Many laboratories own a good upright microscope but cannot see fluorescent stains with it. They need an LED epi-fluorescence attachment with a four-position filter turret. It fits between the stand and the viewing head, lights the specimen down through the objective, and passes the fluorescence up to the eyepieces. Three positions hold filter sets and the fourth stays empty for brightfield.

Users work in dim rooms for hours, with one colour at a time. Push buttons change position and brightness, and a thumb must be able to turn the turret too. Users exchange filter sets from the front, with the module on its stand. With the front open, no UV may come out.

Both mounts follow the microscope's ring dovetail, male below and female above: 52 mm at the shoulder, 14° a side, 7 mm deep. Filter sets use 25 mm mounted filters, 3.5 mm thick, and 25 x 36 x 1 mm mirrors.

We expect to sell 200 a year at a middle price. The maker is a small instrument firm with machining, inspection and assembly. It buys castings, mouldings, prints, sheet metal, gears, finishes, electronics, optics and motion parts from outside.

| Need | Target |
|---|---|
| Height added under the head | 80 mm at most |
| Length x width | 290 x 150 mm at most |
| Mass | 3 kg at most |
| Head and camera carried | 40 N |
| Offset between the two mounts | 0.1 mm at most |
| Clear view, every position | 20 mm at least |
| Excitation bands | 330–385, 460–495, 510–550 nm |
| Position repeats within | ±0.1° |
| Change to the next position | 1.5 s at most |
| Thumb force | 3 N at most |
| Button force | 1.5 to 3 N |
| Front pulls off, no tool | 5 to 15 N |
| Touchable faces, 30 °C room | 55 °C at most |
| Surroundings | 5 to 30 °C, wiped with 70% ethanol |

## Design

**Four filter sets within 80 mm of height**

1. **The turret lies flat.** A 25 mm filter under a threaded ring needs a cube about 36 mm wide. An upright wheel with four of them at a 33 mm pitch radius is at least 2 x (33 + 18) = 102 mm tall, which breaks the 80 mm limit. Lying flat, the stack is floor 4.5, gap 2.5, cube 38.5, disc above the cube 7.5, gap 1, bridge 5.5 and head socket 10, together 69.5 mm.

2. **The cubes have chamfered backs.** At a 33 mm pitch, square back corners would overlap the next cube by 1 mm. Chamfers of 6 mm leave 7 mm between cubes without a larger turret.

3. **The turret hangs from a bridge.** On a pivot standing on the floor, the bearings would sit 38 mm above its root. Under a bridge they start 3.5 mm from it. The bridge also carries the head socket, motor and sensors, so the mechanism can be built on the bench. Two 10 x 19 x 5 mm bearings sit in the disc on a stainless pivot.

**Three colours without wires on the turret**

4. **The LEDs stay fixed behind the turret.** An LED and its collector lens are 20.5 mm long. Mounted on each cube, 54 mm out, they make the turret 149 mm across, or 157 mm with two 4 mm walls. That is too wide, and the wires would have to turn.

5. **Mirrors put the three beams on one axis.** LEDs of 365, 470 and 530 nm stand 26 mm apart. Two dichroic mirrors and a plain one fold their light forward through a 16 mm stop and a relay lens. The UV LED is nearest the turret, so its light meets only one combiner.

6. **One finned sink serves all three LEDs,** as only one is lit. It has about 131 cm² of surface: 3 W / (8 W/m²K x 0.0131 m²) = 29 K above the air around it. Air enters through slots below the fins and leaves at the back.

**Stopping the mirror in the same place**

7. **A geared stepper moves the disc.** The motor gives about 14 N mm while stepping, too little to turn the disc directly out of its detent. A 24-tooth pinion on a 204-tooth ring gives 8.5:1, so 119 N mm at the disc. A quarter turn takes 425 steps.

8. **A detent sets the position, not the motor.** One motor step is 1.8° / 8.5 = 0.21° at the disc, and gear play adds about 0.25°. Both exceed ±0.1°. A sprung 4 mm ball therefore drops into a V notch with 30° flanks, 56 mm from the axis, and the motor is switched off. The spring presses with 1.65 N when the ball is lifted: 1.65 x tan 30° x 56 = 53 N mm. With friction I allow 85 N mm, which the motor still beats. At the 61.8 mm rim that is 1.4 N for a thumb, plus the drag of the idle motor.

9. **Magnets report the position.** Two Hall sensors read a two-bit code. One of the four codes is "no magnet", which also occurs between places, so a second track confirms that a seat is in place before an LED lights.

**Between stand and head**

10. **The socket clamps with one screw.** The head's cone slips under two lugs, and a round-pointed M4 screw presses its flank opposite. At 0.8 N m the screw pushes with about 0.8 / (0.2 x 0.004) = 1,000 N. The 14° flank turns roughly 250 N of that downward, before friction.

11. **The load path has strength in hand.** Under 40 N on the optical axis, the bridge's 5.5 mm section sees about 5 MPa over its 111 mm span. The 4.5 mm floor, bent around the 52 mm dovetail, sees 40 x 32 / (π x 52 x 4.5² / 6) = 2.3 MPa. The alloy yields at about 240 MPa. A head that overhangs adds a moment, which is still to be worked out and tested.

12. **Pins and registers align the mounts.** Radial play is 0.02 mm at the lower spigot and 0.03 at the socket. The bridge dowels have 0.015 mm, which can grow to 0.027 at the optical axis, 44 mm ahead of them. Together that is 0.077 mm and leaves 0.023 mm for machining.

**Opening the front**

13. **Cubes slide out forwards** on 60° dovetails. A cone-pointed screw enters an offset dimple and draws each cube inward and up.

14. **Magnets hold the front cover.** Two bars in the housing meet steel strikers in the cover, and a lip under the top plate stops it tipping. A further magnet in the cover faces a Hall switch. Without its signal, a transistor is to hold all three LED drivers off, independent of firmware; this circuit is not in the model yet. Holding off UV alone is not enough: with a filter set drawn out, the 3 W blue LED could shine into the user's eyes.

**Making 200 a year**

- Housing, bridge, socket, lamp block, sink and cubes: milled 6061-T6. Casting dies do not pay at this number. Inside corners need cutter radii. Steel would break the mass limit.
- Lower dovetail, disc, lens tube and filter rings: turned 6061-T6, with milling where needed. Fits are cut in one chucking.
- Toothed ring in 6061-T6 and pinion in brass: turned and hobbed. The ring is shrunk onto the disc.
- Top plate, lid, base, motor plate and rear cover: laser-cut 5052-H32, bent or welded where needed, with holes clear of the bends.
- Front cover: printed PA12, painted, with 0.25 mm play at its seams.
- Pivot in 303 stainless, collars and spacers in brass, buttons and port cap in acetal: turned.
- Strikers: laser-cut DC01 steel, zinc plated.
- Detent spring: wound from 304 stainless wire. Circuit boards: FR4, made and fitted outside.
- Bought: motor, bearings, LEDs, optics, magnets, switches, screws, and a 9 V adapter that keeps mains out of the module.

**Assembly**

1. Fit the lower dovetail, cover magnets and dowels to the housing.
2. Fit ring, magnets and bearings to the disc.
3. Press the pivot into the bridge from above and turn the bridge over. Fit spring, greased ball, disc and nut, then the sensor board on the upper side, the cubes and the motor.
4. Lower the bridge onto its dowels, with the motor's lead in its notch; add socket, sensor lead and top plate.
5. Build the lamp block with its optics, sink and base, and screw it on.
6. Add the block's lid and control board, plug in all leads, then add rear cover and front cover.

**Check**

| Target | Verdict |
|---|---|
| Height added | met, 69.5 mm |
| Length x width | met, 257 x 132 mm; 284 mm long with the power plug in |
| Mass | to be tested; estimate 2.35 kg |
| 40 N carried | to be worked out and tested with an overhanging head; about 5 MPa when centred |
| Ring dovetails | met as drawn: 52 mm, 14° a side, cone 7 mm deep, socket 7.5 mm |
| Mount offset | to be tested; little reserve: add up the machining tolerances first, and tighten the fits if they pass 0.023 mm |
| Clear view | met, 22 mm in the cubes, 24 mm at the empty place |
| Excitation bands | met, by exciter filters of these bands with an LED inside each |
| Repeat ±0.1° | to be tested |
| Change in 1.5 s | to be tested; needs 283 steps/s on average |
| Thumb force | to be tested; 1.4 N worked |
| Button force | met at the switches' rated 2.5 N; their spread is to be tested |
| Front pull | to be tested; estimate 8 N |
| 55 °C faces | to be tested; the sink, inside the covers, works out at 59 °C or more; the base plate, screwed to the same block, may pass 55 °C, so work it out and enlarge the sink or cut the LED current if it does |
| 5 to 30 °C, ethanol | to be tested, the paint above all |
| Exchange from the front | met: one screw, then a 40 mm draw |
| No UV when open | open until the interlock circuit is drawn; then to be tested on every unit |
| Middle price | not shown; parts and hours are still to be costed |

Still open:

- The stop is not imaged on the specimen, so the field fades. I estimate 50 to 85% brightness at the rim of a 22 mm field. The buyer must say if that is enough.
- The notch recovers the disc from 1.7°, but the position signal is lost only at about 3°. Between the two, the view is partly shaded with the LED on. The signal must end within 1.7°, by a weaker magnet or a less sensitive sensor.
- Nothing seals against spilled liquid. I must ask whether spills are expected.
- The sensor lead is not wired pin to pin and must be checked before fitting. One board's pin order should change to match.

design.py (build123d, millimetres) builds the pieces and their assembly, and ends with product, the parts list, where each made piece names the folder of its shop programs. Its other words: bodies: what moves as one, the first standing still; joins: how the copies of a body hold; joints: a tree, each at 0 in the pose drawn; after: joints that move first; holds_by: the pair that keeps a setting, or hand, or load; stops: copies that meet at the end of a range; couples: gears, screws, belts and cables; followers: pushed along until they touch; springs: their two ends; cables: drawn only; order: each copy with the way it comes from, and how far; show: about six seconds of the product at work; stands: false if it is held, hung or bolted down; mounted: what a wall, door or bench holds; comes_out: pulls right out; beside: lies by the product; part_of: the larger machine; carries: the load of its use; yearly: how many are made in a year; spec: the ratings, loads, sizes and flows of such a product; tolerances: datums, sizes and fits that matter, by piece. Part 1 of 2:

FILE: design.py
"""Motorised LED epi-fluorescence attachment with a four-position filter turret."""
from math import acos, cos, degrees, hypot, radians, sin, sqrt, tan

from build123d import *


# Heights count from the housing's underside, lengths from the seam of the front cover.
SHEET, HEIGHT = 2.28, 68
WALL_TOP = HEIGHT - SHEET
SEAM_X, COVER_X, REAR_X, NOSE_X = 97, 97.5, 212, -43
FRONT_W, REAR_W = 132, 108
SIDE_R = (SEAM_X**2 + ((FRONT_W - REAR_W) / 2) ** 2) / (FRONT_W - REAR_W)
NOSE_R, CORNER_R, REAR_R = 125, 30, 10
TURRET_X, PITCH_R, BEAM_Z = 21, 33, 24
AXIS_X = TURRET_X + PITCH_R

# Housing
WALL, FLOOR, WELL_R = 4, 2.5, 63
PAD_X, PAD_Z, BAY_X, BAY_R, TONGUE_X, TONGUE_W = 22, 4.5, 93, 8.5, 103, 102.4
RIM_Z, RIM_ANGLE, RIM_Y, RIM_R = 18, 24, 63.2, 2
LIP_H, LIP_X, LIP_Y, LIP_R = 2, -1.5, 61.5, 5
LIP = [(-6, RIM_Y), (-23, 58.3), (-34, 45.5)]  # on the rim's slope
POST, POST_AT, POST_Z, POST_HOLE = (4, 3, 20), (-21, 54), 4.5, 5.1
LEDGE_Z = 16.5  # foot of pillar and posts
PILLAR, PILLAR_R, FAR_PILLAR_X = (-13, -57), 4.5, 69
BRIDGE_SCREWS = [PILLAR, (63, 52), (98, 28), (98, -28)]
DOWEL, DOWEL_DEPTH, DOWEL_TIGHT, DOWEL_FREE, BRIDGE_DOWELS = (3, 10), 6, 2.98, 3.03, [(98, 40), (98, -20)]
KEY_HOLE_D, KEY_Z = 5.5, 60.5
LEAD_Y, LEAD_NOTCH = -39, (8, 5)

# Bridge and top plate
BRIDGE_Z, BRIDGE_TOP, BAR_X, BAR_END, BAR_CHAMFER = 54, 63, PILLAR[0] - PILLAR_R, 33, 4
WINDOW, WINDOW_AT = (10.5, 21), (-6, -9)
BAR_HOLES, PILLAR_SPOT_D = [(0, -53.5, 7), (0, 9, 3)], 10
SHELF_Z, SHELF_X, SHELF_Y, BOSS_D, INNER_R = 57, 47, 38.5, 8, 3.5
TOP_SCREWS = [(x, s * y) for x, y in ((10.5, 33.5), (93, 44.5)) for s in (1, -1)]

# Ring dovetails of the host microscope: cone of 52 at the shoulder, 14 degrees a side
CONE_D, CONE_H, CONE_ANGLE = 52, 7, 14
SPIGOT_D, PORT_D, CONE_SCREW_R = 30, 24, 20
SOCKET_D, SOCKET_IN, SOCKET_BORE, SOCKET_SCREW_R = 73, 64, 27, 22
SOCKET_Z, SOCKET_FLOOR, SOCKET_H = 59.5, 2.5, 10
TAB_W, TAB_R, LUG_W, LUGS, NOTCH = 8, 42.5, 5, (45, 135), (100, 4, 4)
CLAMP_TILT, CLAMP_TIP_R, CLAMP_D, CLAMP_L = 9, 31, 4, 12  # the screw lines up with the key hole
CLAMP_Z = KEY_Z + 62 * tan(radians(CLAMP_TILT))  # where the screw's axis meets the optical axis
# Its round point meets the cone's flank 2.3 above the rim, and so presses 14 degrees downward
CLAMP_REACH = CLAMP_D / 2 + CONE_D / 2 * cos(radians(CONE_ANGLE)) + (SOCKET_Z + SOCKET_H - CLAMP_Z) * sin(radians(CONE_ANGLE))
CLAMP_TRAVEL = CLAMP_TIP_R + CLAMP_D / 2 - CLAMP_REACH / cos(radians(CONE_ANGLE + CLAMP_TILT))
CAP_T, CAP_RINGS = 3.5, (45, 66)

# Turret
MODULE, RING_TEETH, PINION_TEETH, BACKLASH = 0.6, 204, 24, 0.1
DISC_TOP, DISC_Z, RING_Z, FLANGE_Z = 53, 40.5, 47.5, 51
DISC_R, SEAT_R, BOSS_R, HUB_R, RAIL_R = 57.7, 55.5, 55, 17, 30
APERTURE_D, DISH_R, DISH_Z, PIT_R, TICK = 31, 53, 52.7, 59.2, (2, 0.8, 0.3)
ROOF_Z, RAIL_Z, RAIL_END, SLOT_W, GROOVE, GROOVE_AT = 45.6, 41.7, 48, 37, (26, 7), (46, 29.5)
LOCK_X, LOCK_Y, LOCK_Z, LOCK_POINT_D = 43, 26, 43.5, 0.75
DIMPLE_D, DIMPLE_OFF = 5, (0.25, -0.35)  # off the lock screw's axis, whose cone point so draws the cube in and up
BEARING, COLLAR_D = (10, 19, 5), 12.8  # 6800 bearings
COLLAR_L = BRIDGE_Z - DISC_Z - 2 * BEARING[2]
PIVOT_HEAD, PIVOT_HEAD_Z, PIVOT_SEAT, PIVOT_SHANK, PIVOT_L = (14, 2), 57.3, (10.5, 3.1), 18.3, 31
PIVOT_HEX, PIVOT_PILOT = (5.05, 4), (5.1, 5.5)

# Two tracks of magnets: the outer one says that a seat is in place, the inner one which
INDEX_R, INDEX_SENSOR, INDEX_MAGNET = 54.5, 130, (1.5, 2)
INDEX_MAGNETS = [INDEX_SENSOR + 90 * k for k in range(4)]
CODE_R, MAGNET, SENSORS = 47, (3, 5), (73, 107)
CODE_MAGNETS = (*SENSORS, SENSORS[1] - 90, SENSORS[0] + 180)

# Detent: a ball in a V notch; ball, bore and track are greased (PFPE, which doesn't fog the optics)
TRACK_R, VEE_W, VEE_SLOPE = 56, 3.4, 30
BALL_D, BALL_BORE, SPRING_BORE, SPRING_D, SPRING_WIRE, SPRING_COILS, SPRING_FREE = 4, (4.03, 4), (3.9, 10.5), 3.6, 0.35, 9, 12
VEE_Z = DISC_TOP - VEE_W / 2 * tan(radians(VEE_SLOPE))
BALL_Z = VEE_Z + BALL_D / 2 / cos(radians(VEE_SLOPE))
SPRING_Z = BALL_Z + sqrt(BALL_D**2 - (SPRING_D - 2 * SPRING_WIRE) ** 2) / 2  # the ball nests in the end coil
SPRING_L = BRIDGE_Z + SPRING_BORE[1] - SPRING_Z

# Drive: NEMA 8 stepper
MOTOR_W, MOTOR_L, MOTOR_HOLES, MOTOR_PILOT, SHAFT_D, SHAFT_L, SHAFT_FLAT, SHAFT_ROOM = 20, 33, 16, 15, 4, 15, 1.5, 7
MOTOR_ANGLE, MOTOR_R = -18.5 * 360 / RING_TEETH, MODULE * (RING_TEETH + PINION_TEETH) / 2 + BACKLASH
SPACER_D, SPACER_L, PLATE_T, EAR_Y, EAR_R = 6, 12, 1.9, 15, 4.5
MOTOR_Z = BRIDGE_Z - SPACER_L - PLATE_T
PINION_Z, PINION_W, PINION_HUB = 47.3, 6, (10.4, 5)

# Filter cube, about the middle of its mirror: 25 mm mounted filters, 25 x 36 x 1 mirror
CUBE_FRONT, CUBE_BACK, CUBE_W, CUBE_BOTTOM, CUBE_SPLIT, CUBE_SHOULDER, CUBE_TOP = 21, HUB_R - PITCH_R, 36, -17, 16, 17.5, 21.5
CUBE_CHAMFER, CUBE_R, SPLIT_R, CLEAR_D, DOVETAIL_ANGLE, DOVETAIL_W = 6, 1.5, 4.5, 22, 60, 35.4
LEAD_IN_X, LEAD_IN_ANGLE = -7, 15
GRIP, GRIP_Z, CUBE_LABEL, CUBE_LABEL_AT = (10, 14.5, 3), (-11, 8.5), (11, 6, 0.3), (2, -12.5)
CUBE_SCREWS = [(18.5, 15), (18.5, -15)]
FILTER_D, FILTER_T, MIRROR, MIRROR_DEPTH = 25, 3.5, (36, 25, 1), 1.2
RING_D, RING_PITCH, RING_IN, RING_T, RING_SLOT = 29, 0.5, 23, 3, (1.8, 1)
FILTER_SEAT = [(RING_D, RING_T + 0.5), (RING_D - RING_PITCH, RING_T + 1.5), (FILTER_D + 0.2, RING_T + FILTER_T)]  # thread, its core, the glass
CUBES = {"Blue": 180, "Green": 270, "UV": 0}

# Lamp house
BLOCK_END, BLOCK_Y, BLOCK_TOP, FLANGE = 202, (-19, 35), 40, (8, 51)
LAMP_X = [132 + 26 * k for k in range(3)]
BEAM_D, COLLECTOR_D, COLLECTOR_Y, LED_D, LED_ROOM, LED_HOLES = 16, 18, 21, 20, (25, 6), 9.5
COMBINER, COMBINER_SLOT, WIRE_WAY = (28, 1, 20), 9, (10, 3)
TUBE_D, TUBE_X, TUBE_L, STOP_D, STOP_T = 32, 81.5, 27.5, 16, 1.5
FLANGE_SCREWS = [(12, 46), (-12, 46)]
BASE_SCREWS = [(x, y) for x in (112, 171) for y in (-12, 28)]
LID_SCREWS, LID_X, LID_Y = [(123, 13), (195, -10)], 112, 30
SINK, SINK_X, SINK_Z, SINK_SCREWS, FIN, FIN_PITCH, FINS = (88, 5, 44), LAMP_X[1], 4, [(118, 35), (198, 13)], (1.5, 10.5), 6.5, 10
SINK_DOWELS, LED_SEAT = [(118, 13), (198, 31)], (LED_D + 0.1, 1)
LED_Y = BLOCK_Y[1] + LED_SEAT[1]
BASE_X, BASE_TAB, TAB_SCREWS, SIDE_SCREW, CLINCH_HOLE = TONGUE_X + 0.3, (50, 17), [(15, 11), (-15, 11)], (112, 11), 4.2
JACK_AT, JACK_HOLE, VENT, VENTS_AT = (-14, 54), 8.3, (3, 22), [(y, 48) for y in (4, 10, 16, 22)]
INTAKES = [(LAMP_X[1] + 2 * FIN_PITCH * k, 44) for k in range(-2, 3)]

# Boards and buttons
BUTTON_X, BUTTON_Z, BUTTON_D, BUTTON_HOLE, BUTTON_PROUD, BUTTON_EDGE = (125.5, 141, 159, 174.5), 54.5, 11.5, 12, 1.5, 1
BOARD_T, BOARD, BOARD_AT = 1.6, (90, 57), (110, 5)
BOARD_SCREWS = [(120, 10), (192, 10), (133, 35), (159, 35)]
STANDOFF_L, STUD_D, STUD_L = 7, 5, 8
BOARD_Y, KEYPAD_Y = BLOCK_Y[0] - STANDOFF_L, SHEET + STUD_L - REAR_W / 2
KEYPAD, KEYPAD_AT, KEYPAD_SCREWS, KEYPAD_PLUG = (62, 23.5), (119, 41.5), [(133, 47), (150, 61), (167, 47)], (150, 48)
SWITCH, STEM_D, STEM_TOP, KEY_TRAVEL, BUTTON_FLANGE, BUTTON_BORE = (6, 3.6), 3.5, 9.5, 0.3, (13.5, 1.5), (3.4, 3.5)
BUTTON_L = STUD_L + SHEET + BUTTON_PROUD - STEM_TOP + BUTTON_BORE[1]
PLUGS = {"motor": (115, 21), "sensors": (115, 44), "keys": (148, 51), "supply": (195, 53), "lamps": (195, 31)}  # x, z
SENSOR_BOARD = [(-17, 33.7), (1.5, 33.7), (1.5, 39.5), (45, 39.5), (45, 52), (10, 52), (10, 60), (1, 60), (1, 49), (-3.5, 44.5), (-17, 44.5)]
SENSOR_SCREWS, HEADER, HEADER_AT = [(15, 43.5), (41.5, 43.5)], (15.8, 4.1, 4.3), (-8, 38.7)
HEADER_NETS = ("HALL1", "HALL2", "+5V", "COVER", "INDEX", "GND")  # the sensor lead on ways 3 to 8 of the sensor board
PLUG_NETS = ("GND", "HALL2", "HALL1", "INDEX", "COVER", "+5V")  # and on ways 1 to 6 of the control board

# Front cover
COVER_T, COVER_GAP = 1.8, 0.25
COVER_OFF = Vector(-160, 0, -CONE_H - FLOOR - COVER_GAP)
SCOOP = [(-27, HEIGHT), (-37.5, 51), (NOSE_X - 2, 41)]
LABEL_D, LABEL_DEPTH, LABEL_Z, LABEL_ANGLE = 9, 0.3, 22, 8
THUMB_SLOT, STRIKER, STRIKER_Y, STRIKER_Z = (58, 7.5), (6, 10), 52.5, 19.5
COVER_LIP = (3.5, 56, 1.2)
INTERLOCK, INTERLOCK_LUG = (4, 56.5, 63), (7, 6, 8)  # x and y of the Hall switch, height of the cover's magnet


def polar(r, angle, x=0):
    return x + r * cos(radians(angle)), r * sin(radians(angle))


POSTS = [(POST_AT[0], s * POST_AT[1]) for s in (-1, 1)]
DETENT = (TURRET_X, -TRACK_R)
DIMPLE = (LOCK_X - PITCH_R + DIMPLE_OFF[0], LOCK_Z - BEAM_Z + DIMPLE_OFF[1])
MOTOR_PLACE = Location((*polar(MOTOR_R, MOTOR_ANGLE, TURRET_X), 0), MOTOR_ANGLE)
MOTOR_EARS = [tuple((MOTOR_PLACE * Pos(0, y)).position)[:2] for y in (EAR_Y, -EAR_Y)]
SOCKET_SCREWS = [polar(SOCKET_SCREW_R, a) for a in (30, 150, 270)]
CONE_SCREWS = [polar(CONE_SCREW_R, a) for a in (0, 120, 240)]
LOW = (Align.CENTER, Align.CENTER, Align.MIN)
HIGH = (Align.CENTER, Align.CENTER, Align.MAX)
CUT = Mode.SUBTRACT


def span(x0, x1, y0, y1, mode=Mode.ADD):
    with Locations((x0, y0)):
        Rectangle(x1 - x0, y1 - y0, align=Align.MIN, mode=mode)


def holes(plane, points, d, depth, sink=0):
    """Holes into the face that `plane` lies on; sink: the diameter of a 90 degree countersink."""
    with Locations(plane), Locations(*points):
        Cylinder(d / 2, depth, align=HIGH, mode=CUT)
        if sink:
            Cone(0, sink / 2, sink / 2, align=HIGH, mode=CUT)


def dowel_seats(plane, points):
    """Reamed for the press fit, and drilled on beyond it."""
    holes(plane, points, DOWEL_TIGHT, DOWEL_DEPTH)
    holes(plane, points, DOWEL[0] - 0.2, DOWEL_DEPTH + 1)


def level(z):
    return Plane.XY.offset(z)


def nearest(sketch, *points):
    return [sketch.vertices().sort_by_distance((x, y, 0))[0] for x, y in points]


def turned(profile):
    """A round piece from its half section, (radius, z)."""
    with BuildPart() as piece:
        with BuildSketch(Plane.XZ):
            Polygon(*profile, align=None)
        revolve(axis=Axis.Z)
    return piece.part


def sleeve(outside, inside, length):
    return turned([(inside / 2, 0), (outside / 2, 0), (outside / 2, length), (inside / 2, length)])


def plan(inset=0, end=SEAM_X):
    """Outline of housing and front cover: bowed sides, bowed nose, round corners."""
    with BuildSketch() as outline:
        span(NOSE_X - 1, end, -FRONT_W, FRONT_W)
        for side in (1, -1):
            with Locations((0, side * (SIDE_R - FRONT_W / 2))):
                Circle(SIDE_R - inset, mode=Mode.INTERSECT)
        with Locations(Location((NOSE_X + NOSE_R, 0), 90)):
            Circle(NOSE_R - inset, mode=Mode.INTERSECT)
        fillet(outline.vertices().sort_by(Axis.X)[:2], CORNER_R - inset)
    return outline.sketch


RIM_PLANE = Plane(Pos(0, 0, RIM_Z) * Rot(0, -RIM_ANGLE, 0))


def above_rim(edge_x, lift, radius):
    """Side view of what lies ahead of the wall's front edge and `lift` above the rim's slope."""
    on_slope = lambda x: (x, RIM_Z + x * tan(radians(RIM_ANGLE)) + lift / cos(radians(RIM_ANGLE)))
    with BuildSketch() as profile:
        Polygon(on_slope(NOSE_X - 9), on_slope(edge_x), (edge_x, HEIGHT + 9), (NOSE_X - 9, HEIGHT + 9), align=None)
        fillet(nearest(profile, on_slope(edge_x)), radius)
    return profile.sketch


def across(profile, y0, y1, mode=CUT):
    extrude(Plane.XZ.offset(-y1) * profile, y1 - y0, (0, -1, 0), mode=mode)


def prism(sketch, z0, z1, mode=Mode.ADD):
    extrude(level(z0) * sketch, z1 - z0, (0, 0, 1), mode=mode)


def make_housing():
    with BuildSketch() as room:
        add(plan(WALL, TONGUE_X + 1))
        span(NOSE_X - 1, 0, -LIP_Y, LIP_Y)
        with Locations((TURRET_X, 0)):
            Circle(WELL_R)
    with BuildSketch() as well:
        add(plan(WALL, BAY_X))
        span(NOSE_X, TURRET_X, -FRONT_W, FRONT_W, CUT)
        span(0, FAR_PILLAR_X, 0, FRONT_W, CUT)
        fillet(nearest(well, (BAY_X, REAR_W / 2), (BAY_X, -REAR_W / 2), (FAR_PILLAR_X, REAR_W / 2)), BAY_R)
        with Locations((TURRET_X, 0)):
            Circle(WELL_R)
    with BuildSketch() as floor:
        add(well)
        span(NOSE_X - 1, (FLOOR - RIM_Z) / tan(radians(RIM_ANGLE)), -FRONT_W, FRONT_W)
        span(PAD_X, TONGUE_X, -FRONT_W, FRONT_W, CUT)
        fillet(floor.vertices().group_by(Axis.X)[-1], BAY_R)
    with BuildSketch() as ledge:
        add(room)
        span(NOSE_X, TURRET_X, 0, FRONT_W, Mode.INTERSECT)
        span(NOSE_X - 1, PILLAR[0], -FRONT_W, FRONT_W)
        with Locations(PILLAR):
            Circle(PILLAR_R, mode=CUT)
    with BuildSketch() as lip_top:
        foot = PILLAR[0] / cos(radians(RIM_ANGLE)) - 1
        span(2 * NOSE_X, foot, -FRONT_W, FRONT_W)
        with Locations(*[(foot, s * (POST_AT[1] - PILLAR[1]) / 2) for s in (1, -1)]):  # ribs that back the magnets
            SlotCenterToCenter(-PILLAR[1] - POST_AT[1], 2 * PILLAR_R, rotation=90, mode=CUT)
        fillet(nearest(lip_top, *[(foot, s * (PILLAR[1] + PILLAR_R)) for s in (1, -1)]), LIP_R)
    with BuildSketch() as rim:
        with BuildLine():
            ThreePointArc(*LIP)
            Polyline(LIP[2], (LIP[2][0], 0), (2 * NOSE_X, 0), (2 * NOSE_X, FRONT_W), (LIP[0][0], FRONT_W), LIP[0])
        make_face()
        mirror(about=Plane.XZ)
    with BuildPart() as housing:
        prism(plan(), 0, WALL_TOP)
        with BuildSketch():
            span(SEAM_X, TONGUE_X, -TONGUE_W / 2, TONGUE_W / 2)
        extrude(amount=BRIDGE_Z)
        for sketch, z in ((room, BRIDGE_Z), (well, PAD_Z), (floor, FLOOR), (ledge, LEDGE_Z)):
            prism(sketch.sketch, z, HEIGHT, CUT)
        # The cover sits on the sloping rim, outside a lip that keeps stray light in
        with BuildPart(mode=CUT):
            for sketch, lift in ((lip_top, LIP_H), (rim, 0)):
                extrude(RIM_PLANE.offset(lift) * sketch.sketch, LEDGE_Z, RIM_PLANE.z_dir)
            split(bisect_by=level(FLOOR))
        for side in (1, -1):
            across(above_rim(LIP_X, LIP_H, LIP_R), *sorted((side * LIP_Y, side * FRONT_W)))
            across(above_rim(0, 0, RIM_R), *sorted((side * RIM_Y, side * FRONT_W)))
        holes(level(HEIGHT), POSTS, POST_HOLE, HEIGHT - POST_Z)
        holes(level(PAD_Z), [(AXIS_X, 0)], SPIGOT_D, PAD_Z)
        holes(level(PAD_Z), [(AXIS_X + x, y) for x, y in CONE_SCREWS], 3, PAD_Z)
        holes(level(BRIDGE_Z), BRIDGE_SCREWS, 4, 10)
        dowel_seats(level(BRIDGE_Z), BRIDGE_DOWELS)
        holes(Plane.XZ.offset(FRONT_W / 2), [(AXIS_X, KEY_Z)], KEY_HOLE_D, 12)
        back, thick = Plane.YZ.offset(TONGUE_X), TONGUE_X - BAY_X
        holes(back, [(0, BEAM_Z)], TUBE_D, thick)
        holes(back, FLANGE_SCREWS, 4, thick)
        with Locations((TONGUE_X - thick / 2, LEAD_Y, BRIDGE_Z)):  # the motor's lead is laid in from above, plug and all
            Box(thick, *LEAD_NOTCH, align=HIGH, mode=CUT)
    return housing.part


def socket_outline(play=0, reach=TAB_R):
    with BuildSketch() as outline:
        Circle(SOCKET_D / 2 + play)
        span(-TAB_W / 2 - play, TAB_W / 2 + play, -reach - play, 0)
        fillet(outline.vertices().filter_by(lambda v: -SOCKET_D / 2 - play < v.Y < -SOCKET_D / 4), 1.7 - play)
    return outline.sketch


def make_bridge():
    with BuildSketch() as outline:
        add(plan(WALL + 0.5, TONGUE_X))
        span(NOSE_X, 0, -FRONT_W, FRONT_W, CUT)
        span(BAR_X, 0, -LIP_Y, LIP_Y)
        span(NOSE_X, -8, BAR_END, FRONT_W, CUT)
        span(NOSE_X, 52, 47.5, FRONT_W, CUT)
        fillet(nearest(outline, (BAR_X, -LIP_Y)), PILLAR_R)
        fillet(nearest(outline, (-8, BAR_END), (52, 47.5)), INNER_R)
    with BuildSketch() as shelf:
        span(NOSE_X, 5, BAR_END, FRONT_W)
        span(0, SHELF_X, SHELF_Y, FRONT_W)
        fillet(nearest(shelf, (5, BAR_END), (SHELF_X, SHELF_Y)), INNER_R)
    with BuildPart() as bridge:
        prism(outline.sketch, BRIDGE_Z, BRIDGE_TOP)
        with Locations(level(BRIDGE_TOP)), Locations(*TOP_SCREWS, DETENT):
            Cylinder(BOSS_D / 2, WALL_TOP - BRIDGE_TOP, align=LOW)
        with BuildSketch(Plane.XZ):
            Polygon((BAR_X, BRIDGE_TOP - BAR_CHAMFER), (BAR_X + BAR_CHAMFER, BRIDGE_TOP), (BAR_X, BRIDGE_TOP), align=None)
        extrude(amount=FRONT_W, both=True, mode=CUT)
        prism(shelf.sketch, SHELF_Z, HEIGHT, CUT)
        # Register of the head socket, and a channel for the key of its clamp screw
        with BuildSketch(level(SOCKET_Z)):
            with Locations((AXIS_X, 0)):
                Circle(SOCKET_D / 2 + 0.03)
                span(-TAB_W / 2 - 2, TAB_W / 2 + 2, -FRONT_W, 0)
        extrude(amount=SOCKET_H, mode=CUT)
        with BuildSketch(level(BRIDGE_Z)), Locations(WINDOW_AT):
            RectangleRounded(*WINDOW, 2)
        extrude(amount=SOCKET_H, mode=CUT)
        top, thick = level(WALL_TOP), WALL_TOP - BRIDGE_Z
        holes(top, [(AXIS_X, 0)], SOCKET_BORE, thick)
        holes(top, [(AXIS_X + x, y) for x, y in SOCKET_SCREWS] + TOP_SCREWS + MOTOR_EARS, 3, thick)
        holes(top, SENSOR_SCREWS, 2, thick)
        holes(top, BRIDGE_SCREWS, 4.5, thick)
        holes(top, BRIDGE_SCREWS, 7.6, thick - 4)
        holes(top, [PILLAR], PILLAR_SPOT_D, thick - 4)
        holes(top, BRIDGE_DOWELS, DOWEL_FREE, thick)
        holes(top, [(TURRET_X, 0)], PIVOT_SEAT[0] - 0.02, thick)
        holes(top, [(TURRET_X, 0)], PIVOT_HEAD[0] + 0.5, WALL_TOP - PIVOT_HEAD_Z)
        holes(top, [tuple(MOTOR_PLACE.position)[:2]], SHAFT_ROOM, thick)
        for d, depth in (BALL_BORE, SPRING_BORE):  # blind from below: its floor sets the spring's preload
            holes(level(BRIDGE_Z + depth), [DETENT], d, depth)
        for x, y, d in BAR_HOLES:
            holes(top, [(x, y)], 3, thick)
            holes(top, [(x, y)], d, thick / 2)
    return bridge.part


def make_top_plate():
    with BuildPart() as plate:
        with BuildSketch():
            add(plan())
            span(NOSE_X - 1, 0, -FRONT_W, FRONT_W, CUT)
            with Locations((AXIS_X, 0)):
                add(socket_outline(0.4), mode=CUT)
        extrude(amount=SHEET)
        holes(level(SHEET), TOP_SCREWS, 3.4, SHEET, 6)
    return plate.part


def make_socket():
    """Female ring dovetail: the head's cone goes under two lugs, and a round-pointed screw on its flank opposite draws it down."""
    with BuildSketch() as bay:
        Circle(SOCKET_IN / 2)
        for angle in LUGS:
            with Locations(Location((0, 0), angle)):
                span(0, SOCKET_D, -LUG_W / 2, LUG_W / 2, CUT)
        fillet(bay.vertices().filter_by(lambda v: v.Y > SOCKET_IN / 4), INNER_R)
    depth = SOCKET_H - SOCKET_FLOOR
    with BuildPart() as socket:
        prism(socket_outline(), 0, SOCKET_H)
        prism(bay.sketch, SOCKET_FLOOR, SOCKET_H, CUT)
        with Locations(level(SOCKET_FLOOR)):
            Cone(CONE_D / 2 + depth * tan(radians(CONE_ANGLE)), CONE_D / 2, depth, align=LOW, mode=CUT)
        with Locations(Location((*polar(SOCKET_D / 2, NOTCH[0]), SOCKET_H), NOTCH[0])):
            Box(SOCKET_D / 4, NOTCH[1], NOTCH[2] / 2, align=HIGH, mode=CUT)
        holes(level(SOCKET_FLOOR), [(0, 0)], SOCKET_BORE, SOCKET_FLOOR)
        holes(level(SOCKET_FLOOR), SOCKET_SCREWS, 3.4, SOCKET_FLOOR, 6)
        holes(Plane(Pos(0, 0, CLAMP_Z - SOCKET_Z) * Rot(90 + CLAMP_TILT, 0, 0)).offset(TAB_R + 2), [(0, 0)], CLAMP_D, 14)
    return socket.part


CONE_TIP_R = CONE_D / 2 + (CONE_H - 0.5) * tan(radians(CONE_ANGLE))
CONE = [(CONE_TIP_R - 0.5, -CONE_H), (CONE_TIP_R, 0.5 - CONE_H), (CONE_D / 2, 0)]
DOVETAIL = [(PORT_D / 2, -CONE_H), *CONE, (SPIGOT_D / 2 - 0.02, 0), (SPIGOT_D / 2 - 0.02, 2.5), (SPIGOT_D / 2 - 0.52, 3), (PORT_D / 2, 3)]
PORT_CAP = [(0, -CONE_H), *CONE, (SOCKET_D / 2, 0), (SOCKET_D / 2, CAP_T - 0.5), (SOCKET_D / 2 - 0.5, CAP_T), (0, CAP_T)]
PIVOT = [(0, -PIVOT_L), (3.2, -PIVOT_L), (4, 0.8 - PIVOT_L), (4, -PIVOT_SHANK - 2), (3.1, -PIVOT_SHANK - 2), (3.1, -PIVOT_SHANK),
         (BEARING[0] / 2 - 0.4, -PIVOT_SHANK), (BEARING[0] / 2, 0.4 - PIVOT_SHANK), (BEARING[0] / 2, -PIVOT_SEAT[1]), (PIVOT_SEAT[0] / 2, 0.4 - PIVOT_SEAT[1]),
         (PIVOT_SEAT[0] / 2, 0), (PIVOT_HEAD[0] / 2, 0), (PIVOT_HEAD[0] / 2, PIVOT_HEAD[1]), (0, PIVOT_HEAD[1])]


def make_dovetail():
    with BuildPart() as dovetail:
        add(turned(DOVETAIL))
        holes(Plane(Pos(0, 0, -CONE_H) * Rot(180, 0, 0)), CONE_SCREWS, 3.4, CONE_H, 6)
    return dovetail.part


def make_port_cap():
    with BuildPart() as cap:
        add(turned(PORT_CAP))
        with BuildSketch(level(CAP_T)):
            Circle(CAP_RINGS[1] / 2)
            Circle(CAP_RINGS[0] / 2, mode=CUT)
        extrude(amount=-1, mode=CUT)
    return cap.part


def make_pivot():
    with BuildPart() as pivot:
        add(turned(PIVOT))
        with BuildSketch(level(PIVOT_HEAD[1])):  # a hexagon key holds it against the lock nut
            RegularPolygon(PIVOT_HEX[0] / 2, 6, major_radius=False)
        extrude(amount=-PIVOT_HEX[1], mode=CUT)
        holes(level(PIVOT_HEAD[1]), [(0, 0)], *PIVOT_PILOT)
    return pivot.part


def make_collar():
    return sleeve(COLLAR_D, BEARING[0] + 0.2, COLLAR_L)


def make_spacer():
    return sleeve(SPACER_D, 3.4, SPACER_L)


def dovetail_section(play=0):
    """The cube's 60 degree slide, seen from its front."""
    top = CUBE_TOP + play
    half = lambda z: CUBE_W / 2 + play - (CUBE_TOP - z) / tan(radians(DOVETAIL_ANGLE))
    return [(-half(CUBE_SHOULDER), CUBE_SHOULDER), (half(CUBE_SHOULDER), CUBE_SHOULDER), (half(top), top), (-half(top), top)]


BEARING_SEAT_R = (BEARING[1] + 0.02) / 2  # the thin rings are bonded with retaining compound: a sure press fit would close their raceways
DISC = [(BEARING_SEAT_R, DISC_Z), (BOSS_R, DISC_Z), (BOSS_R, RING_Z - 1), (SEAT_R, RING_Z - 0.5), (SEAT_R, FLANGE_Z), (DISC_R, FLANGE_Z), (DISC_R, DISC_TOP),
        (DISH_R + 0.3, DISC_TOP), (DISH_R, DISH_Z), (BEARING[1] / 2 - 1.2, DISH_Z), (BEARING[1] / 2 - 1.2, DISC_Z + 2 * BEARING[2]), (BEARING_SEAT_R, DISC_Z + 2 * BEARING[2])]


def make_disc():
    with BuildSketch() as lock_notch:
        span(LOCK_X - 6, BOSS_R, -BOSS_R, -LOCK_Y)
        fillet(nearest(lock_notch, (LOCK_X - 6, -LOCK_Y)), INNER_R)
    with BuildPart(mode=Mode.PRIVATE) as seat:
        with BuildSketch(Plane.YZ.offset(HUB_R + 5)), Locations((0, BEAM_Z)):
            Polygon(*dovetail_section(ROOF_Z - BEAM_Z - CUBE_TOP), align=None)
        extrude(amount=BOSS_R)
        for x, z in ((HUB_R + 5, RAIL_Z), (RAIL_END, ROOF_Z)):
            with BuildSketch(level(DISC_Z)):
                span(x, DISC_R, -SLOT_W / 2, SLOT_W / 2)
            extrude(amount=z - DISC_Z)
        prism(lock_notch.sketch, DISC_Z, ROOF_Z)
        with Locations((PITCH_R, 0, ROOF_Z)):
            Cylinder(APERTURE_D / 2, DISC_TOP - ROOF_Z, align=LOW)
        with Locations(Plane.XZ.offset(LOCK_Y)), Locations((LOCK_X, LOCK_Z)):
            Cylinder(1.5, 12, align=HIGH)
        with BuildSketch(level(DISC_Z)), Locations(GROOVE_AT):
            SlotOverall(*GROOVE)
        extrude(amount=RAIL_Z - DISC_Z)
        with BuildSketch(Plane.YZ.offset(DISH_R - 0.5)):
            Polygon((0, VEE_Z), (VEE_W / 2, DISC_TOP), (-VEE_W / 2, DISC_TOP), align=None)
        extrude(amount=DISC_R - DISH_R + 1)
    with BuildPart() as disc:
        add(turned(DISC))
        with BuildSketch(level(DISC_Z)):
            Circle(RAIL_R)
            Circle(HUB_R, mode=CUT)
        extrude(amount=ROOF_Z - DISC_Z, mode=CUT)
        with PolarLocations(0, 4):
            add(seat.part, mode=CUT)
        holes(level(DISC_TOP), [polar(INDEX_R, a) for a in INDEX_MAGNETS], INDEX_MAGNET[0] + 0.1, INDEX_MAGNET[1])
        holes(level(DISH_Z), [polar(CODE_R, a) for a in CODE_MAGNETS], MAGNET[0] + 0.1, MAGNET[1])
    return disc.part


def teeth(count):
    """Involute gear outline, a tooth on +x."""
    pitch_r = MODULE * count / 2
    base, radii = pitch_r * cos(radians(20)), (pitch_r - 1.25 * MODULE, pitch_r, pitch_r + MODULE)
    involute = lambda r: degrees(tan(a := acos(min(base / r, 1))) - a)
    half = lambda r: 90 / count - degrees(BACKLASH / 2 / pitch_r) + involute(pitch_r) - involute(r)
    flanks = [[polar(r, k * 360 / count + s * half(r)) for r in radii[::-s]] for k in range(count) for s in (-1, 1)]
    with BuildSketch() as gear:
        if count > 100:  # the hobbed involutes of so large a wheel are drawn straight
            Polygon(*[p for flank in flanks for p in flank[::2]], align=None)
        else:
            with BuildLine():
                for flank, following in zip(flanks, flanks[1:] + flanks[:1]):
                    ThreePointArc(*flank)
                    Line(flank[2], following[0])
            make_face()
    return gear.sketch


RING_BORE_R, RING_STEP_R = SEAT_R - 0.045, DISC_R + 0.1
PIT, PITS = (1.2, 0.4), [polar(PIT_R, 11.25 + 22.5 * k) for k in range(16)]


def make_gear_ring():
    with BuildPart() as ring:
        prism(teeth(RING_TEETH), RING_Z, DISC_TOP)
        holes(level(DISC_TOP), [(0, 0)], 2 * RING_BORE_R, DISC_TOP - RING_Z)
        holes(level(DISC_TOP), [(0, 0)], 2 * RING_STEP_R, DISC_TOP - FLANGE_Z)
        holes(level(DISC_TOP), PITS, *PIT)
        with BuildSketch(level(DISC_TOP)), PolarLocations(PIT_R, 4):  # a tick at each seat
            SlotOverall(*TICK[:2])
        extrude(amount=-TICK[2], mode=CUT)
    return ring.part


def make_pinion():
    with BuildPart() as pinion:
        prism(teeth(PINION_TEETH), 0, PINION_W)
        Cylinder(PINION_HUB[0] / 2, PINION_HUB[1], align=HIGH)
        holes(level(PINION_W), [(0, 0)], SHAFT_D + 0.02, PINION_W + PINION_HUB[1])
        holes(Plane.YZ.offset(PINION_HUB[0] / 2), [(0, -PINION_HUB[1] / 2)], 3, PINION_HUB[0] / 2)
    return pinion.part


MOTOR_SCREWS = [(x * MOTOR_HOLES / 2, y * MOTOR_HOLES / 2) for x in (1, -1) for y in (1, -1)]


def make_motor_plate():
    with BuildPart() as plate:
        with BuildSketch():
            RectangleRounded(MOTOR_W + 0.4, MOTOR_W + 2, 2.5)
            SlotCenterToCenter(2 * EAR_Y, 2 * EAR_R, rotation=90)
        extrude(amount=PLATE_T)
        holes(level(PLATE_T), [(0, 0)], MOTOR_PILOT + 0.2, PLATE_T)
        holes(level(PLATE_T), MOTOR_SCREWS, 2.4, PLATE_T)
        holes(level(PLATE_T), [(0, EAR_Y), (0, -EAR_Y)], 3.3, PLATE_T)
    return plate.part


def filter_seat(plane, through):
    """Thread for a retaining ring, and under it the seat of a 25 mm filter."""
    for d, depth in (*FILTER_SEAT, (CLEAR_D, through)):
        holes(plane, [(0, 0)], d, depth)


def cube_half(profile):
    with BuildSketch() as outline:
        span(CUBE_BACK, CUBE_FRONT, -CUBE_W / 2, CUBE_W / 2)
        chamfer(outline.vertices().group_by(Axis.X)[0], CUBE_CHAMFER)
        fillet(outline.vertices().group_by(Axis.X)[-1], CUBE_R)
    with BuildPart() as half:
        prism(outline.sketch, CUBE_BOTTOM, CUBE_TOP)
        across(profile, -CUBE_W, CUBE_W, Mode.INTERSECT)
    return half.part


def make_cube_body():
    with BuildSketch() as profile:
        Polygon((CUBE_BACK, CUBE_BOTTOM), (CUBE_FRONT, CUBE_BOTTOM), (CUBE_FRONT, CUBE_SPLIT), (CUBE_SPLIT, CUBE_SPLIT), (CUBE_BACK, CUBE_BACK), align=None)
        fillet(nearest(profile, (CUBE_FRONT, CUBE_BOTTOM)), CUBE_R)
        fillet(nearest(profile, (CUBE_SPLIT, CUBE_SPLIT)), SPLIT_R)
    with BuildPart() as body:
        add(cube_half(profile.sketch))
        with BuildSketch(level(GRIP_Z[0])):
            back, front, high = GRIP
            Polygon((back, CUBE_W / 2), (front, CUBE_W / 2), (front - high, CUBE_W / 2 + high), (back, CUBE_W / 2 + high), align=None)
            mirror(about=Plane.XZ)
        extrude(amount=GRIP_Z[1] - GRIP_Z[0])
        with BuildSketch(Plane.XZ.offset(-CUBE_W / 2)), Locations(CUBE_LABEL_AT):  # recess for the label
            RectangleRounded(*CUBE_LABEL[:2], 1.4)
        extrude(amount=CUBE_LABEL[2], mode=CUT)
        filter_seat(Plane.YZ.offset(CUBE_FRONT), CUBE_FRONT + CLEAR_D / 2)
        holes(level(CUBE_SPLIT), [(0, 0)], CLEAR_D, CUBE_SPLIT - CUBE_BOTTOM)
        holes(level(CUBE_SPLIT), CUBE_SCREWS, 2.5, 5.5)
    return body.part


MIRROR_PLANE = Plane((0, 0, 0), x_dir=(1, 0, 1), z_dir=(-1, 0, 1))
MIRROR_RELIEFS = [(x * (MIRROR[0] / 2 - 0.7), y * (MIRROR[1] / 2 - 0.7)) for x in (1, -1) for y in (1, -1)]


def make_cube_cap():
    with BuildSketch() as profile:
        Polygon((CUBE_BACK, CUBE_BACK + 1), (CUBE_BACK + 1, CUBE_BACK + 1), (CUBE_SPLIT, CUBE_SPLIT), (CUBE_FRONT, CUBE_SPLIT), (CUBE_FRONT, CUBE_SHOULDER), (CUBE_BACK, CUBE_SHOULDER), align=None)
        fillet(nearest(profile, (CUBE_SPLIT, CUBE_SPLIT)), SPLIT_R)
    with BuildSketch() as slide:
        span(CUBE_BACK, CUBE_SPLIT - 0.2, CUBE_SHOULDER, CUBE_TOP)
    with BuildPart(mode=Mode.PRIVATE) as dovetail:
        add(cube_half(slide.sketch))
        with BuildSketch(Plane.YZ):
            Polygon(*dovetail_section(), align=None)
            Rectangle(DOVETAIL_W, HEIGHT, mode=Mode.INTERSECT)
        extrude(amount=CUBE_W, both=True, mode=Mode.INTERSECT)
        for side, neck in zip((-1, 1), dovetail_section()):  # the tapered nose lifts the slide onto its rails
            split(bisect_by=Plane(Pos(LEAD_IN_X, *neck) * Rot(0, 0, side * LEAD_IN_ANGLE) * Rot(side * DOVETAIL_ANGLE, 0, 0)))
    with BuildPart() as cap:
        add([cube_half(profile.sketch), dovetail.part])
        filter_seat(level(CUBE_TOP), CUBE_TOP - CUBE_BOTTOM)
        holes(level(CUBE_SHOULDER), CUBE_SCREWS, 2.7, CUBE_SHOULDER - CUBE_SPLIT)
        with Locations(Plane.XZ.offset(CUBE_W / 2)), Locations(DIMPLE):
            Cone(0, DIMPLE_D / 2, DIMPLE_D / 2, align=HIGH, mode=CUT)
        with BuildSketch(MIRROR_PLANE):  # mirror recess with relieved corners
            Rectangle(MIRROR[0] + 0.2, MIRROR[1] + 0.2)
            with Locations(*MIRROR_RELIEFS):
                Circle(1.25)
        extrude(amount=MIRROR_DEPTH, mode=CUT)
    return cap.part


def make_filter_ring():
    with BuildPart() as ring:
        add(sleeve(RING_D, RING_IN, RING_T))
        with Locations(level(RING_T)):
            Box(RING_D + 1, *RING_SLOT, align=HIGH, mode=CUT)
    return ring.part


TUBE_R = TUBE_D / 2 - 0.02
TUBE = [(STOP_D / 2, -TUBE_L), (TUBE_R - 0.5, -TUBE_L), (TUBE_R, 0.5 - TUBE_L), (TUBE_R, -0.4), (TUBE_R - 0.4, 0), (STOP_D / 2, 0)]


def make_lens_tube():
    with BuildPart() as tube:
        add(turned(TUBE))
        filter_seat(Plane.XY, TUBE_L - STOP_T)
    return tube.part


COMBINERS = [Location((x, 0), 45) for x in LAMP_X]


def make_lamp_block():
    with BuildPart() as block:
        for end, top in ((BLOCK_END, BLOCK_TOP), (TONGUE_X + FLANGE[0], FLANGE[1])):
            with BuildSketch(level(SHEET)):
                span(TONGUE_X, end, *BLOCK_Y)
            extrude(amount=top - SHEET)
        with BuildSketch(level(BEAM_Z - COMBINER[2] / 2)), Locations(*COMBINERS), Locations((0, COMBINER_SLOT / 2 - COMBINER[1])):
            SlotCenterToCenter(COMBINER[0], COMBINER_SLOT)
        extrude(amount=BLOCK_TOP, mode=CUT)
        front = Plane((TONGUE_X, 0, 0), x_dir=(0, 0, 1), z_dir=(-1, 0, 0))
        holes(front, [(BEAM_Z, 0)], TUBE_D, TUBE_X + TUBE_L - TONGUE_X)
        holes(front, [(BEAM_Z, 0)], BEAM_D, LAMP_X[-1] - TONGUE_X)
        holes(front, [(z, y) for y, z in FLANGE_SCREWS], 4.5, FLANGE[0])
        side, ports = Plane((0, BLOCK_Y[1], 0), x_dir=(0, 0, 1), z_dir=(0, 1, 0)), [(BEAM_Z, x) for x in LAMP_X]
        for d, depth in (LED_ROOM, (COLLECTOR_D + 0.1, BLOCK_Y[1] - COLLECTOR_Y), (BEAM_D, BLOCK_Y[1])):
            holes(side, ports, d, depth)
        with Locations(*[(x, BLOCK_Y[1], BEAM_Z) for x in LAMP_X]):  # ways out for the LED wires
            Box(WIRE_WAY[0], 2 * WIRE_WAY[1], BLOCK_TOP, align=LOW, mode=CUT)
        holes(side, [(z, x) for x, z in SINK_SCREWS], 3, 8)
        dowel_seats(side, [(z, x) for x, z in SINK_DOWELS])
        holes(Plane.XZ.offset(-BLOCK_Y[0]), BOARD_SCREWS, 3, 7.5)
        holes(level(SHEET + 7), BASE_SCREWS, 3, 7)
        holes(level(BLOCK_TOP), LID_SCREWS, 3, 7)
    return block.part


def make_lamp_lid():
    with BuildPart() as lid:
        with BuildSketch() as outline:
            span(LID_X, BLOCK_END, BLOCK_Y[0], LID_Y)
            fillet(outline.vertices(), 2)
        extrude(amount=SHEET)
        holes(level(SHEET), LID_SCREWS, 3.4, SHEET, 6)
    return lid.part


SINK_SEATS, SINK_HOLES, SINK_PINS = [[(x - SINK_X, z - SINK_Z) for x, z in points] for points in ([(x, BEAM_Z) for x in LAMP_X], SINK_SCREWS, SINK_DOWELS)]
SINK_LED_HOLES = [(x, z + s * LED_HOLES) for x, z in SINK_SEATS for s in (1, -1)]


def make_heat_sink():
    with BuildPart() as sink:
        with BuildSketch():
            span(-SINK[0] / 2, SINK[0] / 2, 0, SINK[1])
            with Locations((0, SINK[1] + FIN[1] / 2)), GridLocations(FIN_PITCH, 0, FINS, 1):
                Rectangle(*FIN)
        extrude(amount=SINK[2])
        holes(Plane.XZ, SINK_LED_HOLES, 2.5, SINK[1])
        holes(Plane.XZ, SINK_HOLES, 3.4, SINK[1])
        # Seats and dowels centre each LED on its collector
        holes(Plane.XZ, SINK_SEATS, *LED_SEAT)
        holes(Plane.XZ, SINK_PINS, DOWEL_FREE, SINK[1])
    return sink.part


TAB_BEND_X, TAB_BEND_Y = REAR_X - 3 * SHEET, REAR_W / 2 - 3 * SHEET  # where the base plate's tabs start to bend
SIDE_TAB_W = 2 * (SIDE_SCREW[0] - BASE_X)
FAR_SIDE = Plane((0, REAR_W / 2, 0), x_dir=(0, 0, 1), z_dir=(0, 1, 0))


def base_outline():
    with BuildSketch() as outline:
        span(BASE_X, REAR_X - SHEET - 0.5, -TONGUE_W / 2, TONGUE_W / 2)
        fillet(outline.vertices().group_by(Axis.X)[-1], REAR_R - SHEET)
        span(TAB_BEND_X - 2, REAR_X, -BASE_TAB[0] / 2 - 3, BASE_TAB[0] / 2 + 3, CUT)
        span(TAB_BEND_X - 3, TAB_BEND_X, -BASE_TAB[0] / 2, BASE_TAB[0] / 2)
        span(TONGUE_X, BASE_X + SIDE_TAB_W + 3, TAB_BEND_Y - 2, REAR_W, CUT)
        span(BASE_X, BASE_X + SIDE_TAB_W, TAB_BEND_Y - 3, TAB_BEND_Y)
        with Locations(*INTAKES):
            SlotOverall(9, 5, mode=CUT)
    return outline.sketch


def make_base_plate():
    with BuildPart() as base:
        prism(base_outline(), 0, SHEET)
        for plane, foot, width in ((Plane.XZ, TAB_BEND_X, BASE_TAB[0]), (Plane.YZ.offset(SIDE_SCREW[0]), TAB_BEND_Y, SIDE_TAB_W)):
            with BuildSketch(plane):
                with Locations((foot, 2 * SHEET)):
                    Circle(2 * SHEET)
                    Circle(SHEET, mode=CUT)
                span(foot, REAR_X, 0, 2 * SHEET, Mode.INTERSECT)
                span(foot + SHEET, foot + 2 * SHEET, 2 * SHEET, BASE_TAB[1])
            extrude(amount=width / 2, both=True)
        holes(Plane(Rot(180, 0, 0)), [(x, -y) for x, y in BASE_SCREWS], 3.4, SHEET, 6)
        holes(Plane.YZ.offset(REAR_X - SHEET), TAB_SCREWS, CLINCH_HOLE, SHEET)
        holes(FAR_SIDE.offset(-SHEET), [SIDE_SCREW[::-1]], CLINCH_HOLE, SHEET)
    return base.part


def rear_outline(inset=0):
    with BuildSketch() as outline:
        span(COVER_X, REAR_X - inset, inset - REAR_W / 2, REAR_W / 2 - inset)
        fillet(outline.vertices().group_by(Axis.X)[-1], REAR_R - inset)
    return outline.sketch


def make_rear_wall():
    with BuildPart() as wall:
        prism(rear_outline(), 0, HEIGHT)
        prism(rear_outline(SHEET), 0, HEIGHT, CUT)
        holes(Plane.XZ.offset(REAR_W / 2), [(x, BUTTON_Z) for x in BUTTON_X], BUTTON_HOLE, SHEET)
        back = Plane.YZ.offset(REAR_X)  # socket, screws and vents
        holes(back, [JACK_AT], JACK_HOLE, SHEET)
        holes(back, TAB_SCREWS, 3.4, SHEET, 6)
        holes(FAR_SIDE, [SIDE_SCREW[::-1]], 3.4, SHEET, 6)
        with BuildSketch(back), Locations(*VENTS_AT):
            SlotOverall(VENT[1], VENT[0], rotation=90)
        extrude(amount=-SHEET, mode=CUT)
    return wall.part


def make_rear_top():
    with BuildPart() as top:
        prism(rear_outline(SHEET), 0, SHEET)
    return top.part


def make_button():
    with BuildPart() as button:
        Cylinder(BUTTON_D / 2, BUTTON_L, align=LOW)
        fillet(button.edges().sort_by(Axis.Z)[-1], BUTTON_EDGE)
        Cylinder(BUTTON_FLANGE[0] / 2, BUTTON_FLANGE[1], align=LOW)  # captive behind the wall
        holes(level(BUTTON_BORE[1]), [(0, 0)], *BUTTON_BORE)  # pressed on the 3.5 stem of a 6 x 6 tact switch
    return button.part


def cover_form(inset):
    with BuildSketch() as side:
        with BuildLine():
            scoop = [(x + 0.8 * inset, z - 0.6 * inset) for x, z in SCOOP]
            ThreePointArc(*scoop)
            Polyline(scoop[2], (scoop[2][0], 0), (1, 0), (1, scoop[0][1]), scoop[0])
        make_face()
    with BuildPart() as form:
        prism(plan(inset, -COVER_GAP), 0, HEIGHT - inset)
        across(side.sketch, -FRONT_W, FRONT_W, Mode.INTERSECT)
        if not inset:
            fillet(form.faces().sort_by_distance((SCOOP[1][0], 0, SCOOP[1][1]))[0].edges(), 3)
    return form.part


STRIKER_T = 1.52
STRIKER_X = POST_AT[0] - POST[0] / 2 - STRIKER_T


def make_front_cover():
    with BuildPart() as cover:
        add(cover_form(0))
        add(cover_form(COVER_T), mode=CUT)
        with BuildPart():  # pads for the strikers
            with Locations(*[(STRIKER_X, s * STRIKER_Y, STRIKER_Z) for s in (1, -1)]):
                Box(-NOSE_X, *STRIKER, align=(Align.MAX, Align.CENTER, Align.CENTER))
            add(cover_form(COVER_T / 2), mode=Mode.INTERSECT)
        across(above_rim(-COVER_GAP, COVER_GAP, RIM_R), -FRONT_W, FRONT_W, Mode.INTERSECT)
        with BuildSketch(Plane.XZ):  # a lip under the top plate keeps the cover from tipping off its magnets
            (reach, wide, thick), top = COVER_LIP, WALL_TOP - COVER_GAP
            Polygon((-reach, top - thick), (reach, top - thick), (reach, top - thick / 3), (reach - 1, top), (-reach, top), align=None)
            span(-reach, -COVER_GAP, top, HEIGHT - COVER_T / 2)
        extrude(amount=wide / 2, both=True)
        with Locations((-COVER_GAP, *INTERLOCK[1:])):
            Box(*INTERLOCK_LUG, align=(Align.MAX, Align.CENTER, Align.CENTER))
        holes(Plane.YZ.offset(-COVER_GAP), [INTERLOCK[1:]], MAGNET[0] + 0.2, MAGNET[1])
        split(bisect_by=level(FLOOR + COVER_GAP))
        with BuildSketch(Plane.YZ.offset(NOSE_X)), Locations((0, (RING_Z + DISC_TOP) / 2)):
            RectangleRounded(*THUMB_SLOT, 2.5)
        extrude(amount=SCOOP[0][0] - NOSE_X, mode=CUT)
        with Locations((TURRET_X, 0, (RING_Z + DISC_TOP) / 2)):
            Cylinder(WELL_R - 0.4, THUMB_SLOT[1] - 0.5, mode=CUT)
        for k in (-1.5, -0.5, 0.5, 1.5):  # recesses for the four channel labels
            holes(Plane(Pos(NOSE_X + NOSE_R, 0, LABEL_Z) * Rot(0, 0, k * LABEL_ANGLE) * Rot(0, -90, 0)).offset(NOSE_R), [(0, 0)], LABEL_D, LABEL_DEPTH)
    return cover.part


def make_striker():
    with BuildPart() as striker:
        with BuildSketch():
            RectangleRounded(*STRIKER, 1)
        extrude(amount=STRIKER_T)
    return striker.part


def upright_board(size, corner, screws):
    with BuildPart() as board:
        with BuildSketch():
            RectangleRounded(*size, 2, align=Align.MIN)
        extrude(amount=BOARD_T)
        holes(level(BOARD_T), [(x - corner[0], z - corner[1]) for x, z in screws], 3.2, BOARD_T)
    return board.part


def make_control_board():
    return upright_board(BOARD, BOARD_AT, BOARD_SCREWS)


def make_button_board():
    return upright_board(KEYPAD, KEYPAD_AT, KEYPAD_SCREWS)


def make_sensor_board():
    with BuildPart() as board:
        with BuildSketch() as outline:
            Polygon(*SENSOR_BOARD, align=None)
            fillet(outline.vertices(), 1)
        extrude(amount=BOARD_T)
        holes(level(BOARD_T), SENSOR_SCREWS, 2.2, BOARD_T)
    return board.part


def make_spring():
    return sleeve(SPRING_D, SPRING_D - 2 * SPRING_WIRE, SPRING_L)


# Bought parts
def screw(head, d, length, point="flat"):
    """Origin on the face that bears (flat and set screws: on top), shank toward -z."""
    r, end = d / 2, LOCK_POINT_D / 2 if point == "cone" else 0.38 * d
    tip = [(0, r - length), (r, r - length)] if point == "round" else [(0, -length), (end, -length), (r, r - end - length)]
    wide, high = {"cap": ({2: 1.9, 4: 3.5}.get(d), d), "pan": ({2: 2, 2.5: 2.5, 3: 2.8}.get(d), 0.8 * d), "flat": (2.8, 0), "set": (r, 0)}[head]
    top = {"cap": [(r, 0), (wide, 0), (wide, 0.9 * high), (0.9 * wide, high)], "pan": [(r, 0), (wide, 0), (wide, 0.45 * high), (0.85 * wide, 0.8 * high), (0.55 * wide, high)],
           "flat": [(r, r - 3), (wide, wide - 3), (wide, 0)], "set": [(r, 0)]}[head]
    with BuildPart() as piece:
        add(turned([*tip, *top, (0, high)]))
        if point == "round":
            with Locations(level(r - length)):
                Sphere(r, arc_size2=0, align=HIGH)
        with BuildSketch(level(high)):
            if head in ("cap", "set"):
                RegularPolygon(d * (0.375 if head == "cap" else 0.25), 6, major_radius=False)
            else:
                Rectangle(d, d / 4), Rectangle(d / 4, d)
        extrude(amount=-0.45 * d, mode=CUT)
    return piece.part

def nut(d, flats, high, crown=0):
    with BuildPart() as piece:
        with BuildSketch():
            RegularPolygon(flats / 2, 6, major_radius=False)
            Circle(d / 2, mode=CUT)
        extrude(amount=high)
        if crown:
            add(turned([(d / 2, high), (0.47 * flats, high), (0.4 * flats, high + crown), (d / 2, high + crown)]))
    return piece.part


def make_standoff():
    with BuildPart() as standoff:
        with BuildSketch():
            RegularPolygon(5.5 / 2, 6, major_radius=False)
        extrude(amount=STANDOFF_L)
        Cylinder(1.5, 6, align=HIGH)
        holes(level(STANDOFF_L), [(0, 0)], 3, 5.5)
    return standoff.part


def lens(d, edge, dome_d, dome):
    with BuildPart() as piece:
        with BuildSketch(Plane.XZ):
            with BuildLine():
                Polyline((0, dome), (0, -edge), (d / 2, -edge), (d / 2, 0), (dome_d / 2, 0))
                RadiusArc((dome_d / 2, 0), (0, dome), -(dome_d**2 / 4 + dome**2) / (2 * dome))
            make_face()
        revolve(axis=Axis.Z)
    return piece.part


def make_motor():
    with BuildPart() as motor:
        Box(MOTOR_W, MOTOR_W, MOTOR_L, align=HIGH)
        chamfer(motor.edges().filter_by(Axis.Z), 1)
        Cylinder(MOTOR_PILOT / 2, 1.5, align=LOW)
        holes(level(1.5), [(0, 0)], SHAFT_D + 0.06, MOTOR_L - 2)
        holes(Plane.XY, MOTOR_SCREWS, 2, 3)
    return motor.part


def make_motor_shaft():
    with BuildPart() as shaft:
        with Locations(level(SHAFT_L)):
            Cylinder(SHAFT_D / 2, SHAFT_L + MOTOR_L - 3.6, align=HIGH)
        with Locations((SHAFT_FLAT + 1, 0, SHAFT_L)):
            Box(2, SHAFT_D, SHAFT_L - 3, align=HIGH, mode=CUT)
    return shaft.part


def make_led():
    with BuildPart() as led:
        Cylinder(LED_D / 2, BOARD_T, align=LOW)
        with Locations(level(BOARD_T + 1)):
            add(lens(8, 1, 5.5, 2.5))
        holes(level(BOARD_T), [polar(LED_HOLES, a) for a in range(30, 360, 60)], 3.2, BOARD_T)
    return led.part


def make_switch():
    with BuildPart() as switch:
        Box(SWITCH[0], SWITCH[0], SWITCH[1], align=LOW)
        holes(level(SWITCH[1]), [(0, 0)], STEM_D + 0.1, SWITCH[1] - 1)
    return switch.part


def make_adapter():
    with BuildPart() as adapter:
        Box(70, 45, 30, align=LOW)
        fillet(adapter.edges(), 4)
        with Locations((20, 22, 15)):
            Box(35, 36, 14)
        with Locations(Plane.XZ.offset(-40)), Locations((10.5, 15), (29.5, 15)):
            Cylinder(2, 19, align=HIGH)
    return adapter.part


def at(x, y, z):
    """A place in the module, which stands on its lower dovetail."""
    return Pos(x, y, z + CONE_H)


def pt(x, y, z):
    return [x, y, z + CONE_H]


TO_NEAR, TO_FAR, TO_REAR, TO_FRONT, DOWN = Rot(90, 0, 0), Rot(-90, 0, 0), Rot(0, 90, 0), Rot(0, -90, 0), Rot(180, 0, 0)
SEATS = {name: at(TURRET_X, 0, 0) * Rot(0, 0, angle) for name, angle in CUBES.items()}
CUBE_AT = {name: seat * Pos(PITCH_R, 0, BEAM_Z) for name, seat in SEATS.items()}
LOCK_TIP = (CUBE_W - DIMPLE_D + LOCK_POINT_D) / 2 + hypot(*DIMPLE_OFF)
CLAMP_AT = at(AXIS_X, 0, CLAMP_Z) * Rot(90 + CLAMP_TILT, 0, 0)
ADAPTER_AT, DC_PLUG_AT, PORT_CAP_AT = (205, 95, 0), (70, 125, 5), (120, 110, CAP_T)

if __name__ == "__main__":
    home, turret, motor, off = at(0, 0, 0), at(TURRET_X, 0, 0), at(0, 0, MOTOR_Z) * MOTOR_PLACE, Pos(COVER_OFF)
